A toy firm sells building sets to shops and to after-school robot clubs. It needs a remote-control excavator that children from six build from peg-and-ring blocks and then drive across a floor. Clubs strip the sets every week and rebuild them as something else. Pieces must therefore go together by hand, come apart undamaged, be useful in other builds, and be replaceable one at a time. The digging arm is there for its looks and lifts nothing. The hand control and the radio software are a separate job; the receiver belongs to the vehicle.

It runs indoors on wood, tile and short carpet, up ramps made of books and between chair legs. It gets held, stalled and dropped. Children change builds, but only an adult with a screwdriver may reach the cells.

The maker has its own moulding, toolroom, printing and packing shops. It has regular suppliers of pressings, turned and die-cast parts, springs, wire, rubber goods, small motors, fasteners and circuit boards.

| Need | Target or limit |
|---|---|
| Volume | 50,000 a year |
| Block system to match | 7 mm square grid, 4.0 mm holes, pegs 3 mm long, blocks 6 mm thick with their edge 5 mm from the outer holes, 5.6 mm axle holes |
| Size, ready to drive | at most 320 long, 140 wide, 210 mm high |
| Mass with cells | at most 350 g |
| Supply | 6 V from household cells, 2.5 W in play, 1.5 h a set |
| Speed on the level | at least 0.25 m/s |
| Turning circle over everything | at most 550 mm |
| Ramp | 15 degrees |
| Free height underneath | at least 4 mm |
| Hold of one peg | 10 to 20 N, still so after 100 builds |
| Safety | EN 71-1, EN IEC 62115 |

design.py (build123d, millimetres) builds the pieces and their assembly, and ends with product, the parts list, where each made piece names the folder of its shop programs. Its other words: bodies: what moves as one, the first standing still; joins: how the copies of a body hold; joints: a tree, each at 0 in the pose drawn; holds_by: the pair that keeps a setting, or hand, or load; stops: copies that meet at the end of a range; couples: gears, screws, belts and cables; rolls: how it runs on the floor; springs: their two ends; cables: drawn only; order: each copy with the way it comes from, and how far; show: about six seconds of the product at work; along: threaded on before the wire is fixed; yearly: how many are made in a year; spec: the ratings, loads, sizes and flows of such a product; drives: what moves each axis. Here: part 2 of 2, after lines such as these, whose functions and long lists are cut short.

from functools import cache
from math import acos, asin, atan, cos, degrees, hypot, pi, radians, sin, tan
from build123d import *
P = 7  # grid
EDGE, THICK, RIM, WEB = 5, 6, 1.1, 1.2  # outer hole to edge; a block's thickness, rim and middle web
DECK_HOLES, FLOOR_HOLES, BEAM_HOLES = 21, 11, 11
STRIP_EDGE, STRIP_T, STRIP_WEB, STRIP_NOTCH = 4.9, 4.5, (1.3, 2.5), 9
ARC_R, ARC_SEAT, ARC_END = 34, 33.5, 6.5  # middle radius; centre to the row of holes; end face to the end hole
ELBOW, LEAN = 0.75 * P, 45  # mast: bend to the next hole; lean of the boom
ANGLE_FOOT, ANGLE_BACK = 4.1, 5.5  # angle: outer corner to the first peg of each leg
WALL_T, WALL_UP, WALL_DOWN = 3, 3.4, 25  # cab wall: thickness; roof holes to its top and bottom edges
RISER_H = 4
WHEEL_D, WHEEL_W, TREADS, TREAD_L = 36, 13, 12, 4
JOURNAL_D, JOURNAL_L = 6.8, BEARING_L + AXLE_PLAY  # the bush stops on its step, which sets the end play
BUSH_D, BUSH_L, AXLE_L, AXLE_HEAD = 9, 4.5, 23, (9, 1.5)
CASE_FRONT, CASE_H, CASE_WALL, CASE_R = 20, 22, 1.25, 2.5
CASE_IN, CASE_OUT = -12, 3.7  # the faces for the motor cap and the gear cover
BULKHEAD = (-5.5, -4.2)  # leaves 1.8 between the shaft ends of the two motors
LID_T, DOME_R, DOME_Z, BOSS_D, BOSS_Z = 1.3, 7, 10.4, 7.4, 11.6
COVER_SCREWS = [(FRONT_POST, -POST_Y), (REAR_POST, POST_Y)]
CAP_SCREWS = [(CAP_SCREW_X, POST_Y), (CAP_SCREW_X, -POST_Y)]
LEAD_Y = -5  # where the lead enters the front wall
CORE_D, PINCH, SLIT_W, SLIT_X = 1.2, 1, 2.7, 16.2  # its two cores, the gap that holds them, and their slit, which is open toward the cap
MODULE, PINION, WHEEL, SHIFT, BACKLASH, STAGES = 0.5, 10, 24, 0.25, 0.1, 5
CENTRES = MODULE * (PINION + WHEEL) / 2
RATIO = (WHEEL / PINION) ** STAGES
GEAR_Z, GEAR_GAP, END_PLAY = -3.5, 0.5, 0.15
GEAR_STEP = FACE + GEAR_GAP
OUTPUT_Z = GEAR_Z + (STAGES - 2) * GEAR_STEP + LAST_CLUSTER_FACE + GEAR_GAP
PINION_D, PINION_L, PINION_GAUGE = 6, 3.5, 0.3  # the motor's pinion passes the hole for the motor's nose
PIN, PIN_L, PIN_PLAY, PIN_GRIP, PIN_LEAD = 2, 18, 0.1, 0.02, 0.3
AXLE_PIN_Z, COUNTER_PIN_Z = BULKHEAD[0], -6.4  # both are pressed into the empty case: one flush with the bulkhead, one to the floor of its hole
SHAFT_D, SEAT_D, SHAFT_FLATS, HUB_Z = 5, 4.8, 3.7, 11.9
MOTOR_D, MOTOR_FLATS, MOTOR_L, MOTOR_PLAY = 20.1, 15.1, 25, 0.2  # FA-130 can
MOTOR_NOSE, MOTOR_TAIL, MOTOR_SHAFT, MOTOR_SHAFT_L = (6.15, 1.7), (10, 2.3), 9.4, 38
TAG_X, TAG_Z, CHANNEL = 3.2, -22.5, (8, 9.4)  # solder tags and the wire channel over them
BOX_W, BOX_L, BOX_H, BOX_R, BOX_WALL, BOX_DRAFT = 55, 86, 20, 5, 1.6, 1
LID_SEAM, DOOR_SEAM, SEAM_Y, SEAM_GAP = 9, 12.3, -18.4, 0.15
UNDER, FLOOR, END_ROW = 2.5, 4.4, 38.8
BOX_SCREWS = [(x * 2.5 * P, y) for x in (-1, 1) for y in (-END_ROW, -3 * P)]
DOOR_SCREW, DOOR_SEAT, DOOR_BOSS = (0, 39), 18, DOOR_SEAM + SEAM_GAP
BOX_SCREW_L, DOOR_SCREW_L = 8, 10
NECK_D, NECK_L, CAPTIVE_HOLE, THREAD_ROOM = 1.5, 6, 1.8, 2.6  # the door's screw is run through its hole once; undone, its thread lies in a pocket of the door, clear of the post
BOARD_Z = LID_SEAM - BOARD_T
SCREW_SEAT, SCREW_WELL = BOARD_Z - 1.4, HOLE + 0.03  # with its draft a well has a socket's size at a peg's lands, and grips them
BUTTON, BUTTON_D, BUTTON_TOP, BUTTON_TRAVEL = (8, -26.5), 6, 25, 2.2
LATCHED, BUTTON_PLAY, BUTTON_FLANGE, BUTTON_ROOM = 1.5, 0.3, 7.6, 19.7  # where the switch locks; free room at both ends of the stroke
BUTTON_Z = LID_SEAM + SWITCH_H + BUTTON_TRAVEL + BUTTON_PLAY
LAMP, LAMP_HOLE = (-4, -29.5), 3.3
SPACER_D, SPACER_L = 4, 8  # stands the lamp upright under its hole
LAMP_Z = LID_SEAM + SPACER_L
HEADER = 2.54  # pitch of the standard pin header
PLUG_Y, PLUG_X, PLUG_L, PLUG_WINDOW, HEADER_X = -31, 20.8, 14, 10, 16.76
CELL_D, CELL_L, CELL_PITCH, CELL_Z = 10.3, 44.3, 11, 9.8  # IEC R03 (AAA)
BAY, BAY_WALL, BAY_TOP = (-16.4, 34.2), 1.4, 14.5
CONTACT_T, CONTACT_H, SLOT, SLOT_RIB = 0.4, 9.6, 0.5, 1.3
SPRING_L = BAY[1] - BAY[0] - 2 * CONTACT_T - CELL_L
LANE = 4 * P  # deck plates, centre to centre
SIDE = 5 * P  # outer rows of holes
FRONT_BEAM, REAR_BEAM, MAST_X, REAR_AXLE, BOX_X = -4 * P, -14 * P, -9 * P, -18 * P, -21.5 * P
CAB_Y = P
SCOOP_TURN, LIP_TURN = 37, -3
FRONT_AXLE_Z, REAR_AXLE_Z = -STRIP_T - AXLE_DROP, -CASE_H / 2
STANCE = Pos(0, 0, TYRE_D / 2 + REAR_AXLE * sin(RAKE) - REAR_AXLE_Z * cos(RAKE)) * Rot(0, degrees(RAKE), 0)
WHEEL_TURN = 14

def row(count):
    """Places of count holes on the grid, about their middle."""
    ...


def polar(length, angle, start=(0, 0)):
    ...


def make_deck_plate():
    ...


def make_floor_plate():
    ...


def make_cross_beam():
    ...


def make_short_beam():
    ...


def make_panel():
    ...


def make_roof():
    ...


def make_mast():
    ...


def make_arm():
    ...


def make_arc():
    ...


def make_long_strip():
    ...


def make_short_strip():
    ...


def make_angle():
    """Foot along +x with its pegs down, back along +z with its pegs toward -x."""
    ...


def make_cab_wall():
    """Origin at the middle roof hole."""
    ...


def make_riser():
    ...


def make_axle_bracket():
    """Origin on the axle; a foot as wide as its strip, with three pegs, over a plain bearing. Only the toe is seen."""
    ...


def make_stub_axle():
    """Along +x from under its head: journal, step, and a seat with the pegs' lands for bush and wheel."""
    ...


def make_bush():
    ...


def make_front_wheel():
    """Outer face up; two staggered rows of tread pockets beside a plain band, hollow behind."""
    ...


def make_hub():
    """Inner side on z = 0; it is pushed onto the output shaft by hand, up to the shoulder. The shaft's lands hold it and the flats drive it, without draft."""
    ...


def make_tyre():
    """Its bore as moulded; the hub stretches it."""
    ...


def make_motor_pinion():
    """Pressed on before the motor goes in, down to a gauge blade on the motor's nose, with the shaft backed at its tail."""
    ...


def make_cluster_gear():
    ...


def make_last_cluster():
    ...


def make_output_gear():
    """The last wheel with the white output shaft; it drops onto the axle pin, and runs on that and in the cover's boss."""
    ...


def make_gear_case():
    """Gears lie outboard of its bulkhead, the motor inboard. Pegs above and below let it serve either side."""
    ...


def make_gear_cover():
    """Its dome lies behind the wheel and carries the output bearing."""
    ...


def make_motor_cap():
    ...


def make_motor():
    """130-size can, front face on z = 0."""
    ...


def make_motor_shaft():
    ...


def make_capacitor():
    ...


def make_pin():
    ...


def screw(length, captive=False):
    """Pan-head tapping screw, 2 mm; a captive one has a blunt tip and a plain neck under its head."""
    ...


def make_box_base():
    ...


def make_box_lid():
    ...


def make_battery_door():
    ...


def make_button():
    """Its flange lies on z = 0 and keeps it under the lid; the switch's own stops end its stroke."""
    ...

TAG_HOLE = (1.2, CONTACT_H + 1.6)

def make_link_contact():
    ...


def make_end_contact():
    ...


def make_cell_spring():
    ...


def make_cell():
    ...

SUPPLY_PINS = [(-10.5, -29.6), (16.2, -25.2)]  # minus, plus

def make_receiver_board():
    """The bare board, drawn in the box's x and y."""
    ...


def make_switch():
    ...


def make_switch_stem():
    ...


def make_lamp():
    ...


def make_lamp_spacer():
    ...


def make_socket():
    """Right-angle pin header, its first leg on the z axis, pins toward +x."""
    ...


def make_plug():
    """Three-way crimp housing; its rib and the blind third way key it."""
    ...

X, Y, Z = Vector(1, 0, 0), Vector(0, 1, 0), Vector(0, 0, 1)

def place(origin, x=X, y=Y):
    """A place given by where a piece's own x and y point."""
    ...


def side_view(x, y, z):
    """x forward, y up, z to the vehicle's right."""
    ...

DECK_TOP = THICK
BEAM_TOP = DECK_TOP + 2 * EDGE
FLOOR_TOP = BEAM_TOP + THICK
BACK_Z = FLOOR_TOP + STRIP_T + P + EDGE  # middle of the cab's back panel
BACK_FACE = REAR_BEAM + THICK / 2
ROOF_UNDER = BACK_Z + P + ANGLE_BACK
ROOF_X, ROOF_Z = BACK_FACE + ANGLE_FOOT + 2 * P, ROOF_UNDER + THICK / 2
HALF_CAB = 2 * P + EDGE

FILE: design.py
BROW = ROOF_X + HALF_CAB + THICK + STRIP_T
CAB_FRONT = side_view(BROW + EDGE - ARC_END, CAB_Y, ROOF_Z - ARC_SEAT)
MAST_FACE = -SIDE - ANGLE_FOOT
MAST = side_view(MAST_X, MAST_FACE - THICK / 2, DECK_TOP + ANGLE_BACK + 6 * P + ELBOW) * Rot(0, 0, 90)
BOOM = MAST * Rot(0, 0, -LEAN) * Pos(ELBOW, 0)  # on the first leaning hole
ARM = BOOM * Pos(17 * P, 0)
WRIST = ARM * Pos(0, -4 * P - EDGE - THICK / 2)
SCOOP = WRIST * Rot(0, 0, SCOOP_TURN - (90 - LEAN)) * Pos(-ARC_END, -ARC_SEAT)
BLOCKS = [STANCE * Pos(REAR_AXLE, s * SIDE, REAR_AXLE_Z) * Rot(-s * 90, 0, 0) for s in (-1, 1)]  # right, left
STUBS = [STANCE * Pos(FRONT_BEAM, s * SIDE, FRONT_AXLE_Z) * Rot(-s * 90, 0, 0) for s in (-1, 1)]
BOX = STANCE * Pos(BOX_X, 0, DECK_TOP + RISER_H)
MOTOR = Pos(CENTRES, 0, BULKHEAD[0])
SOCKETS = [BOX * Pos(0, PLUG_Y, LID_SEAM) * Rot(0, 0, a) for a in (0, 180)]  # front, rear


def across(unit, at, turn, hand=1):
    """A block that spans a curved unit: its long axis across, its own y along turn."""
    return unit * Pos(*at) * Rot(0, 0, turn) * place((0, 0, 0), hand * Z, X)


def train(k):
    """Place of the k-th wheel: they alternate between the axle pin and the counter pin, and the last is the output's."""
    return Pos(-CENTRES * (k % 2), 0, OUTPUT_Z if k == STAGES - 1 else GEAR_Z + k * GEAR_STEP) * Rot(0, 0, WHEEL_TURN * (-WHEEL / PINION) ** (STAGES - 1 - k))


NEAR_END = BOX * place((0, BAY[0], FLOOR), -X, Z)  # contact plates, their faces toward the cells
FAR_END = BOX * place((0, BAY[1], FLOOR), X, Z)
SPRING_SEATS = [end * Pos(x, CELL_Z - FLOOR, CONTACT_T) for end, x in ((FAR_END, 1.5 * CELL_PITCH), (NEAR_END, -0.5 * CELL_PITCH), (FAR_END, -0.5 * CELL_PITCH), (NEAR_END, 1.5 * CELL_PITCH))]

if __name__ == "__main__":
    deck_plate, floor_plate, cross_beam, short_beam, panel = make_deck_plate(), make_floor_plate(), make_cross_beam(), make_short_beam(), make_panel()
    long_strip, short_strip, angle, arc, cab_wall, riser = make_long_strip(), make_short_strip(), make_angle(), make_arc(), make_cab_wall(), make_riser()
    axle_bracket, stub_axle, bush, front_wheel, hub, tyre = make_axle_bracket(), make_stub_axle(), make_bush(), make_front_wheel(), make_hub(), make_tyre()
    gear_case, gear_cover, motor_cap = make_gear_case(), make_gear_cover(), make_motor_cap()
    motor_pinion, cluster_gear, last_cluster, output_gear = make_motor_pinion(), make_cluster_gear(), make_last_cluster(), make_output_gear()
    motor, motor_shaft, capacitor, axle_pin, counter_pin = make_motor(), make_motor_shaft(), make_capacitor(), make_pin(), make_pin()
    link_contact, end_contact, cell_spring, cell, socket, plug = make_link_contact(), make_end_contact(), make_cell_spring(), make_cell(), make_socket(), make_plug()
    case_screw, box_screw = screw(6), screw(BOX_SCREW_L)
    turned, rotor_turned = Rot(0, 0, WHEEL_TURN), Rot(0, 0, -RATIO * WHEEL_TURN)
    assembly = Compound(children=[
        *[STANCE * Pos(-row(DECK_HOLES)[-1], y, THICK / 2) * deck_plate for y in (-LANE, 0, LANE)],  # Deck plate
        *[STANCE * place((x, 0, DECK_TOP + EDGE), Y, Z) * cross_beam for x in (FRONT_BEAM, REAR_BEAM)],  # Cross beam
        *[STANCE * place(((FRONT_BEAM + REAR_BEAM) / 2, CAB_Y + s * LANE / 2, BEAM_TOP + THICK / 2), -X, Y) * floor_plate for s in (-1, 1)],  # Floor plate
        STANCE * place((0, 0, -STRIP_T), Y, -X) * long_strip,  # Long strip-1
        STANCE * place((REAR_BEAM, CAB_Y, FLOOR_TOP + STRIP_T), Y, X) * long_strip,  # Long strip-2
        BOOM * place((6 * P, EDGE, 0), X, -Z) * long_strip,  # Long strip-3
        BOOM * place((6 * P, -EDGE, 0), X, Z) * long_strip,  # Long strip-4
        *[STANCE * Pos(FRONT_BEAM + P, s * SIDE, -STRIP_T) * short_strip for s in (-1, 1)],  # Short strip
        STANCE * place((BROW, CAB_Y, ROOF_Z), Y, -Z) * short_strip,  # Short strip-3
        STANCE * place((MAST_X, MAST_FACE, DECK_TOP), Y, -X) * angle,  # Angle-1
        *[STANCE * place((BACK_FACE, CAB_Y + s * P, ROOF_UNDER), X, -Y) * angle for s in (-1, 1)],  # Angle
        STANCE * place((REAR_BEAM, CAB_Y, BACK_Z), -Y, -Z) * panel,  # Panel-1
        across(CAB_FRONT, polar(ARC_SEAT, 45), 135) * panel,  # Panel-2
        across(SCOOP, polar(ARC_SEAT, 45), -45, -1) * panel,  # Panel-3
        STANCE * Pos(ROOF_X, CAB_Y, ROOF_Z) * make_roof(),  # Roof-1
        *[side_view(ROOF_X, CAB_Y + s * (HALF_CAB + WALL_T / 2), ROOF_Z) * cab_wall for s in (-1, 1)],  # Cab wall
        STANCE * place((ROOF_X + HALF_CAB + THICK / 2, CAB_Y, ROOF_Z), Y, Z) * short_beam,  # Short beam-1
        across(CAB_FRONT, (ARC_END, ARC_SEAT), 180) * short_beam,  # Short beam-2
        across(CAB_FRONT, (ARC_SEAT, ARC_END), 90) * short_beam,  # Short beam-3
        across(WRIST, (0, 0), 0) * short_beam,  # Short beam-4
        across(SCOOP, (ARC_SEAT, ARC_END), LIP_TURN - 90) * short_beam,  # Short beam-5
        *[unit * Pos(0, 0, s * (HALF_CAB + THICK / 2)) * arc for unit in (CAB_FRONT, SCOOP) for s in (1, -1)],  # Arc
        MAST * make_mast(),  # Mast-1
        ARM * make_arm(),  # Arm-1
        *[side_view(BOX_X + 2 * P, s * 3 * P, DECK_TOP + RISER_H / 2) * riser for s in (-1, 1)],  # Riser
        *[side_view(FRONT_BEAM, s * SIDE, FRONT_AXLE_Z) * axle_bracket for s in (-1, 1)],  # Axle bracket
        *[at * Pos(0, 0, -JOURNAL_L / 2) * Rot(0, -90, 0) * stub_axle for at in STUBS],  # Stub axle
        *[at * Pos(0, 0, (JOURNAL_L + BUSH_L) / 2) * bush for at in STUBS],  # Bush
        *[at * Pos(0, 0, (JOURNAL_L + WHEEL_W) / 2 + BUSH_L) * turned * front_wheel for at in STUBS],  # Front wheel
        *[at * gear_case for at in BLOCKS],  # Gear case
        *[at * gear_cover for at in BLOCKS],  # Gear cover
        *[at * motor_cap for at in BLOCKS],  # Motor cap
        *[at * MOTOR * motor for at in BLOCKS],  # Motor
        *[at * MOTOR * motor_shaft for at in BLOCKS],  # Motor shaft
        *[at * MOTOR * Pos(0, -MOTOR_FLATS / 2 - 0.9, TAG_Z) * capacitor for at in BLOCKS],  # Motor capacitor
        *[at * MOTOR * Pos(0, 0, MOTOR_NOSE[1] + PINION_GAUGE) * rotor_turned * motor_pinion for at in BLOCKS],  # Motor pinion
        *[at * train(k) * cluster_gear for at in BLOCKS for k in range(STAGES - 2)],  # Cluster gear
        *[at * train(STAGES - 2) * last_cluster for at in BLOCKS],  # Last cluster
        *[at * train(STAGES - 1) * output_gear for at in BLOCKS],  # Output gear
        *[at * Pos(0, 0, AXLE_PIN_Z) * axle_pin for at in BLOCKS],  # Axle pin
        *[at * Pos(-CENTRES, 0, COUNTER_PIN_Z) * counter_pin for at in BLOCKS],  # Counter pin
        *[at * Pos(x, y, CASE_OUT + LID_T) * case_screw for at in BLOCKS for x, y in COVER_SCREWS],  # Case screw
        *[at * Pos(x, y, CASE_IN - LID_T) * Rot(180, 0, 0) * case_screw for at in BLOCKS for x, y in CAP_SCREWS],  # Case screw
        *[at * Pos(0, 0, HUB_Z) * turned * hub for at in BLOCKS],  # Hub
        *[at * Pos(0, 0, HUB_Z) * tyre for at in BLOCKS],  # Tyre
        BOX * make_box_base(),  # Box base-1
        BOX * make_box_lid(),  # Box lid-1
        BOX * make_battery_door(),  # Battery door-1
        *[BOX * Pos(x, y, SCREW_SEAT) * Rot(180, 0, 0) * box_screw for x, y in BOX_SCREWS],  # Box screw
        BOX * Pos(*DOOR_SCREW, DOOR_SEAT) * screw(DOOR_SCREW_L, captive=True),  # Door screw-1
        BOX * Pos(0, 0, BOARD_Z) * make_receiver_board(),  # Receiver board-1
        BOX * Pos(*BUTTON, LID_SEAM) * make_switch(),  # Power switch-1
        BOX * Pos(*BUTTON, LID_SEAM) * make_switch_stem(),  # Switch stem-1
        BOX * Pos(*BUTTON, BUTTON_Z) * make_button(),  # Button-1
        BOX * Pos(*LAMP, LAMP_Z) * make_lamp(),  # Lamp-1
        BOX * Pos(*LAMP, LID_SEAM) * make_lamp_spacer(),  # Lamp spacer-1
        *[at * Pos(HEADER_X, 0, 0) * socket for at in SOCKETS],  # Motor socket
        *[at * Pos(PLUG_X, 0, 1.32) * plug for at in SOCKETS],  # Motor plug
        *[at * link_contact for at in (FAR_END * Pos(CELL_PITCH, 0), NEAR_END, FAR_END * Pos(-CELL_PITCH, 0))],  # Link contact
        *[NEAR_END * Pos(s * 1.5 * CELL_PITCH, 0) * end_contact for s in (-1, 1)],  # End contact
        *[at * cell_spring for at in SPRING_SEATS],  # Cell spring
        *[at * Pos(0, 0, SPRING_L) * cell for at in SPRING_SEATS],  # Cell
    ])


# ================================================================ The product
def made(name, material, finish):
    return {name: {"folder": name.lower().replace(" ", "_"), "material": material, "finish": finish}}


def point(frame, *at):
    return [round(v, 3) for v in (frame * Pos(*at)).position]


def way(frame, *toward):
    return [round(v, 5) for v in ((frame * Pos(*toward)).position - frame.position).normalized()]


def copies(name, *numbers):
    return [f"{name}-{n}" for n in numbers]


def pressed(one, *others):
    return [[one, other, "press"] for other in others]


def put(names, frame=None, toward=None, travel=12):
    step = {"put": [names] if isinstance(names, str) else names}
    return step | {"from": way(frame, *toward), "travel": travel} if frame else step


def group(name, steps, frame, toward, travel=12):
    return [{"group": name, "steps": steps}, put("@" + name, frame, toward, travel)]


SIDES = [(1, "right"), (2, "left")]
DECKS, BEAMS, FLOORS = copies("Deck plate", 1, 2, 3), copies("Cross beam", 1, 2), copies("Floor plate", 1, 2)


def clusters(n):
    return copies("Cluster gear", *range((n - 1) * (STAGES - 2) + 1, n * (STAGES - 2) + 1)) + [f"Last cluster-{n}"]


def gear_train(n, side):
    """Joint, wheel and place of each shaft, from the motor to the road wheel."""
    shafts = [(f"{side} motor", f"Motor pinion-{n}", MOTOR)] + [(f"{side} cluster {k + 1}", name, train(k)) for k, name in enumerate(clusters(n))]
    return shafts + [(f"{side} rear wheel", f"Output gear-{n}", train(STAGES - 1))]


def motor_block_steps(n, side):
    at = BLOCKS[n - 1]
    motor = [put([f"Motor-{n}", f"Motor shaft-{n}"]), put(f"Motor pinion-{n}", at, Z), put(f"Motor capacitor-{n}", at, -Y, 5)]
    steps = [put(f"Gear case-{n}"), put([f"Axle pin-{n}", f"Counter pin-{n}"], at, Z, 20), *group(f"{side} motor unit", motor, at, -Z, 20), put(f"Motor cap-{n}", at, -Z, 35)]
    steps += [put(copies("Case screw", 2 * n + 3, 2 * n + 4), at, -Z, 30)]
    steps += [put(name, at, Z, 25) for name in (*clusters(n), f"Output gear-{n}", f"Gear cover-{n}", copies("Case screw", 2 * n - 1, 2 * n))]
    wheel = [put(f"Hub-{n}"), put(f"Tyre-{n}", at, Z)]
    return group(f"{side} motor block", steps, STANCE, -Z) + group(f"{side} tyred wheel", wheel, at, Z, 15)


def front_axle_steps(n):
    at = STUBS[n - 1]
    return [put(f"Short strip-{n}", STANCE, -Z), put(f"Axle bracket-{n}", STANCE, -Z), put(f"Stub axle-{n}", at, -Z, 25), put(f"Bush-{n}", at, Z, 20), put(f"Front wheel-{n}", at, Z, 15)]


def curve_steps(unit, near, far, spans):
    """The panel and its two beams are laid with their side pegs between each other; the arcs then close on them from both sides."""
    panel, upper, lower = spans
    return [put(panel), put(upper, unit, -X), put(lower, unit, -Y), put(f"Arc-{far}", unit, -Z), put(f"Arc-{near}", unit, Z)]


def box_steps():
    board = [put("Receiver board-1"), put(["Power switch-1", "Switch stem-1"], BOX, Z), put("Lamp spacer-1", BOX, Z), put("Lamp-1", BOX, Z, 15),
             put(copies("Motor socket", 1, 2), BOX, Z), put("Button-1", BOX, Z)]
    steps = [put("Box base-1")]
    for k, (plate_name, end) in enumerate((("Link contact-1", FAR_END), ("Link contact-2", NEAR_END), ("Link contact-3", FAR_END), ("End contact-2", NEAR_END)), 1):
        steps += group(f"sprung contact {k}", [put(plate_name), put(f"Cell spring-{k}", end, Z)], BOX, Z, 15)
    steps += [put("End contact-1", BOX, Z, 15), *group("receiver", board, BOX, Z), put("Box lid-1", BOX, Z, 20), put(copies("Box screw", 1, 2, 3, 4), BOX, -Z, 18)]
    steps += [put(copies("Cell", 1, 2, 3, 4), BOX, Z, 15)]
    steps += [{"put": ["Battery door-1"], "path": [[2.5 * v for v in way(BOX, *Y)], [15 * v for v in way(BOX, *Z)]]}, put("Door screw-1", BOX, Z)]
    return steps


def cable(d, finish, points):
    """A cable on the frame through points, heading at each from the one before to the one after."""
    heading = lambda k: [round(v, 4) for v in (Vector(points[min(k + 1, len(points) - 1)]) - Vector(points[max(k - 1, 0)])).normalized()]
    return {"d": d, "finish": finish, "through": [["frame", p, heading(k)] for k, p in enumerate(points)]}


SLEEVE_D = 3.4
SLEEVES = [
    [(-110, -27, 21), (-110, -14, 26), (-110, 0, 31.5), (-110, 16, 30), (-110, 22, 21), (-110, 13, 14), (-110, -2, 15), (-109, -18, 17.5), (-108, -33, 18), (-105.5, -42, 12.5), (-103, -44.5, 4.5), (-101, -42.5, -2)],
    [(-189, -22, 16), (-185, -17, 9.5), (-175, -22, 7.5), (-168, -35, 7.5), (-156, -43, 7.7), (-143, -44.5, 7.9), (-130, -42.8, 7.95), (-120, -39, 7.95), (-114, -30, 8), (-114, -18, 8.2), (-117, -2, 8.2), (-117, 16, 8.2), (-113, 32, 9), (-106, 43.5, 8.5), (-102, 47, 2.5)],
]
TAILS = [[(-100, -37, -7.5), (-99.5, -32.5, -11.5), (-102.3, -33.3, -15)], [(-100, 44, -4), (-101.5, 38.5, -7.5)]]


def motor_lead(k):
    """A red and a black core in a clear sleeve, from a plug to the tags of a motor."""
    cables = [cable(SLEEVE_D, "clear", [point(STANCE, *p) for p in SLEEVES[k]])]
    for s, colour in ((1, "red plastic"), (-1, "black plastic")):
        plug_end = [point(SOCKETS[k], PLUG_X + PLUG_L + x, HEADER * (1 - s) / 2 + y, 1.32) for x, y in ((-2.5, 0), (0.5, 0))]
        run = [point(STANCE, x + 0.45 * s, y, z + 0.45 * s) for x, y, z in SLEEVES[k] + TAILS[k]]
        inside = [(CASE_FRONT + x, LEAD_Y + s * CORE_D / 2, -PINCH / 2) for x in (1, -1)]
        inside += [(17.85 + 0.2 * s, -5.25 + 0.55 * s, z) for z in (-2.5, BULKHEAD[0])]
        inside += [(15.3, -8.5, -8.6 + 0.7 * s), (CENTRES + 2.2 - 0.7 * s, -8.5, CASE_IN), (CENTRES - TAG_X * s, -8.4, BULKHEAD[0] + TAG_Z + 1.5)]
        cables.append(cable(CORE_D, colour, plug_end + run + [point(BLOCKS[k], *p) for p in inside]))
    return cables


def supply_wire(s, colour):
    x, y = SUPPLY_PINS[s > 0]
    tag_z = FLOOR + TAG_HOLE[1]
    return cable(CORE_D, colour, [point(BOX, *p) for p in ((s * 1.5 * CELL_PITCH, BAY[0], tag_z), (s * 13.8, BAY[0] - 2, tag_z), (s * 13.4, y + 2.5, tag_z - 0.6), (x, y, tag_z - 4.5), (x, y, LID_SEAM))])


SKY, YELLOW, BLUE, GREEN, ORANGE = "#5cc3e0 plastic", "#f7d117 plastic", "#2f62d8 plastic", "#3fae3f plastic", "#f0512b plastic"
WHITE, BLACK, SMOKE = "#f1efe8 plastic", "#161618 plastic", "#544d42 plastic"
MOTOR_NAME = "130-size brushed DC motor 6 V 1 W, 13500 rpm, 2.8 mNm at stall"
SWITCH_NAME = "latching push switch 7 x 7 mm, 2 poles, 30 V 0.1 A"

product = {
    "name": "Remote-control building block excavator robot, a toy",
    "yearly": 50000,
    "pieces": {
        **made("Deck plate", "ABS", SKY), **made("Floor plate", "ABS", SKY), **made("Long strip", "ABS", SKY),
        **made("Cross beam", "ABS", YELLOW), **made("Mast", "ABS", YELLOW),
        **made("Short beam", "ABS", BLUE), **made("Arm", "ABS", BLUE), **made("Angle", "ABS", BLUE), **made("Riser", "ABS", BLUE),
        **made("Panel", "ABS", GREEN), **made("Cab wall", "ABS", GREEN),
        **made("Roof", "ABS", ORANGE), **made("Short strip", "ABS", ORANGE), **made("Arc", "ABS", WHITE),
        **made("Axle bracket", "ABS", "#6b2385 plastic"), **made("Stub axle", "acetal (POM)", BLACK), **made("Bush", "HDPE", ORANGE),
        **made("Front wheel", "ABS", "#bd2127 plastic"), **made("Hub", "ABS", "#c9cacd plastic"), **made("Tyre", "TPE", "black rubber"),
        **made("Gear case", "ABS", BLACK), **made("Gear cover", "ABS", BLACK), **made("Motor cap", "ABS", BLACK),
        **made("Motor pinion", "acetal (POM)", WHITE), **made("Cluster gear", "acetal (POM)", WHITE), **made("Last cluster", "acetal (POM)", WHITE), **made("Output gear", "acetal (POM)", WHITE),
        **made("Box base", "ABS", SMOKE), **made("Box lid", "ABS", SMOKE), **made("Battery door", "ABS", SMOKE), **made("Button", "ABS", SMOKE),
        **made("Link contact", "spring steel", "nickel"), **made("End contact", "spring steel", "nickel"), **made("Cell spring", "spring steel", "nickel"),
        **made("Receiver board", "FR4", "green"),
        "Motor": {"bought": MOTOR_NAME, "material": "steel", "finish": "zinc steel", "grams": 16.5},
        "Motor shaft": {"bought": MOTOR_NAME, "material": "steel", "finish": "steel", "grams": 1},
        "Motor capacitor": {"bought": "ceramic suppression capacitor 100 nF 50 V", "material": "ceramic", "finish": "#c98a3c plastic", "grams": 0.1},
        "Axle pin": {"bought": f"ISO2338 {PIN}x{PIN_L}"},
        "Counter pin": {"bought": f"ISO2338 {PIN}x{PIN_L}"},
        "Case screw": {"bought": "TAPPING 2x6", "finish": "blackened steel"},
        "Box screw": {"bought": f"TAPPING 2x{BOX_SCREW_L}"},
        "Door screw": {"bought": "captive pan-head tapping screw for battery doors, 2 x 10, necked", "material": "steel", "finish": "zinc steel", "grams": 0.3,
                       "threads": [{"male": True, "d": 2, "pitch": -0.9, "from": [0, 0, -NECK_L], "to": [0, 0, -DOOR_SCREW_L]}]},
        "Power switch": {"bought": SWITCH_NAME, "material": "PA6", "finish": BLACK, "grams": 0.6},
        "Switch stem": {"bought": SWITCH_NAME, "material": "acetal (POM)", "finish": BLUE, "grams": 0.1},
        "Lamp": {"bought": "red LED 3 mm, 2 V 3 mA, long leads", "material": "epoxy", "finish": "#c4141c plastic", "grams": 0.1},
        "Lamp spacer": {"bought": f"nylon LED spacer {SPACER_D} x {SPACER_L}", "material": "PA6", "finish": BLACK, "grams": 0.1},
        "Motor socket": {"bought": "right-angle pin header, 2 pins, 2.54 mm, 3 A", "material": "brass", "finish": BLACK, "grams": 0.2},
        "Motor plug": {"bought": "crimp plug, 3 ways with one keyed, 2.54 mm, 3 A", "material": "PA6", "finish": BLACK, "grams": 0.4},
        "Cell": {"bought": "CELL AAA", "grams": 11.5},
    },
    "bodies": {
        "frame": [],
        **{f"{side} rear wheel": [f"Output gear-{n}", f"Hub-{n}", f"Tyre-{n}"] for n, side in SIDES},
        **{f"{side} front wheel": [f"Stub axle-{n}", f"Bush-{n}", f"Front wheel-{n}"] for n, side in SIDES},
        **{f"{side} motor": [f"Motor shaft-{n}", f"Motor pinion-{n}"] for n, side in SIDES},
        **{f"{side} cluster {k + 1}": [name] for n, side in SIDES for k, name in enumerate(clusters(n))},
        "button": ["Button-1", "Switch stem-1"],
    },
    "joins": [
        *[join for beam in BEAMS for join in pressed(beam, *DECKS, *FLOORS)],
        *pressed("Long strip-1", *DECKS), *pressed("Long strip-2", *FLOORS, "Panel-1"),
        *[join for name in copies("Angle", 2, 3) for join in pressed(name, "Panel-1", "Roof-1")],
        *pressed("Roof-1", "Cab wall-1", "Cab wall-2", "Short beam-1"), *pressed("Short strip-3", "Short beam-1", "Short beam-2"),
        *[join for name in copies("Arc", 1, 2) for join in pressed(name, "Short beam-2", "Panel-2", "Short beam-3")],
        *[join for name in copies("Arc", 3, 4) for join in pressed(name, "Short beam-4", "Panel-3", "Short beam-5")],
        *pressed("Angle-1", "Deck plate-1", "Mast-1"), *pressed("Mast-1", "Long strip-3", "Long strip-4"), *pressed("Arm-1", "Long strip-3", "Long strip-4", "Short beam-4"),
        *[join for n, deck in ((1, DECKS[0]), (2, DECKS[2])) for join in (
            *pressed(deck, f"Gear case-{n}", f"Short strip-{n}", f"Riser-{n}"), *pressed(f"Riser-{n}", "Box base-1"),
            *pressed(f"Short strip-{n}", f"Axle bracket-{n}"), *pressed(f"Stub axle-{n}", f"Bush-{n}", f"Front wheel-{n}"),
            *pressed(f"Gear case-{n}", f"Axle pin-{n}", f"Counter pin-{n}"), *pressed(f"Motor shaft-{n}", f"Motor pinion-{n}"),
            *pressed(f"Output gear-{n}", f"Hub-{n}"), *pressed(f"Hub-{n}", f"Tyre-{n}"),
            [f"Motor capacitor-{n}", f"Motor-{n}", "solder"], *pressed(f"Motor socket-{n}", f"Motor plug-{n}"))],
        *[[name, "Receiver board-1", "solder"] for name in ("Power switch-1", "Lamp-1", "Motor socket-1", "Motor socket-2")],
        *pressed("Box base-1", *copies("Link contact", 1, 2, 3), *copies("End contact", 1, 2)),
        *[[f"Cell spring-{k}", name, "solder"] for k, name in enumerate((*copies("Link contact", 1, 2, 3), "End contact-2"), 1)],
        *pressed("Switch stem-1", "Button-1"),
    ],
    "joints": [
        *[{"name": name, "type": "hinge", "on": "frame", "moves": name, "at": point(BLOCKS[n - 1] * at, 0, 0, 1), "axis": [0, 1, 0]} for n, side in SIDES for name, _, at in gear_train(n, side)],
        *[{"name": f"{side} front wheel", "type": "hinge", "on": "frame", "moves": f"{side} front wheel", "at": point(STUBS[n - 1], 0, 0, 0), "axis": [0, 1, 0]} for n, side in SIDES],
        {"name": "button", "type": "slide", "on": "frame", "moves": "button", "at": point(BOX, *BUTTON, BOX_H), "axis": way(BOX, 0, 0, -1), "range": [0, BUTTON_TRAVEL],
         "holds_by": ["Power switch-1", "Switch stem-1"]},
    ],
    "stops": [{"joint": "button", "at": BUTTON_TRAVEL, "between": ["Switch stem-1", "Power switch-1"]}],
    "couples": [{"follows": fast[0], "drive": slow[0], "ratio": -WHEEL / PINION, "between": [fast[1], slow[1]]}
                for n, side in SIDES for slow, fast in zip(gear_train(n, side)[::-1], gear_train(n, side)[-2::-1])],
    # 13500 rpm unloaded and 2.8 mN m at stall, through 79.6:1 at 0.9 a stage: 170 rpm unloaded and 0.13 N m stalled at the wheel
    "drives": [{"joint": f"{side} rear wheel", "by": [f"Motor-{n}", f"Motor shaft-{n}"], "rated": 0.035, "peak": 0.13, "speed": 1000} for n, side in SIDES],
    "rolls": {"along": [1, 0, 0], "wheels": [[f"{side} {end} wheel", f"{name}-{n}"] for end, name in (("rear", "Tyre"), ("front", "Front wheel")) for n, side in SIDES]},
    "springs": [{"copy": f"Cell spring-{k}", "from": ["frame", point(at, 0, 0, 0)], "to": ["frame", point(at, 0, 0, SPRING_L)]} for k, at in enumerate(SPRING_SEATS, 1)],
    # 6 V, 1.4 A with both motors stalled: four AAA cells, end contacts, two wires, J1 and J4, resettable fuse F1, reverse-polarity transistor Q1, switching transistor Q2
    # 3.3 V, 30 mA: regulator on the board, for radio, controller and lamp
    # Right motor: transistor bridge A, resettable fuse F2, front socket J2, front lead; left motor: bridge B, F3, rear socket J3, rear lead
    # A motor draws 0.25 A at rated torque, which its fuse holds, and 0.6 to 0.7 A at stall, which trips it (0.5 A)
    # The power button carries only Q2's gate current, 0.06 mA, and so cuts everything; there is no brake, encoder or sensor
    "cables": [*motor_lead(0), *motor_lead(1), supply_wire(1, "red plastic"), supply_wire(-1, "black plastic")],
    "order": [
        put("Cross beam-1"), *[put(name, STANCE, -Z) for name in DECKS], put("Cross beam-2", STANCE, Z), put("Long strip-1", STANCE, -Z),
        *[step for n, side in SIDES for step in motor_block_steps(n, side) + front_axle_steps(n)],
        put("Angle-1", STANCE, Z, 25), *[put(name, STANCE, Z) for name in (*FLOORS, "Long strip-2", "Panel-1")],
        put(copies("Angle", 2, 3), STANCE, X), put("Roof-1", STANCE, Z), put("Cab wall-1", STANCE, -Y), put("Cab wall-2", STANCE, Y),
        put("Short beam-1", STANCE, X), put("Short strip-3", STANCE, X),
        *group("cab front", curve_steps(CAB_FRONT, 1, 2, ["Panel-2", "Short beam-2", "Short beam-3"]), STANCE, X, 15),
        *group("boom", [put("Long strip-4"), put("Mast-1", BOOM, Y), put("Arm-1", BOOM, Y), put("Long strip-3", BOOM, Y),
                        *group("scoop", curve_steps(SCOOP, 3, 4, ["Panel-3", "Short beam-4", "Short beam-5"]), ARM, -Y)], STANCE, -Y, 25),
        put(copies("Riser", 1, 2), STANCE, Z), *group("receiver box", box_steps(), STANCE, Z),
        *[put(f"Motor plug-{n}", SOCKETS[n - 1], X, 8) for n in (1, 2)],
    ],
    "show": [{"move": {"button": BUTTON_TRAVEL}, "seconds": 0.3}, {"move": {"button": LATCHED}, "seconds": 0.2}, {"light": True, "seconds": 0.3}, {"move": {"roll": 300}, "seconds": 2}, {"move": {"roll": -60}, "seconds": 2}, {"move": {"roll": 0}, "seconds": 1}],
    "spec": {"grams": 300, "volts": 6, "watts": 2.5, "run_hours": 1.5, "use": "toy"},
}
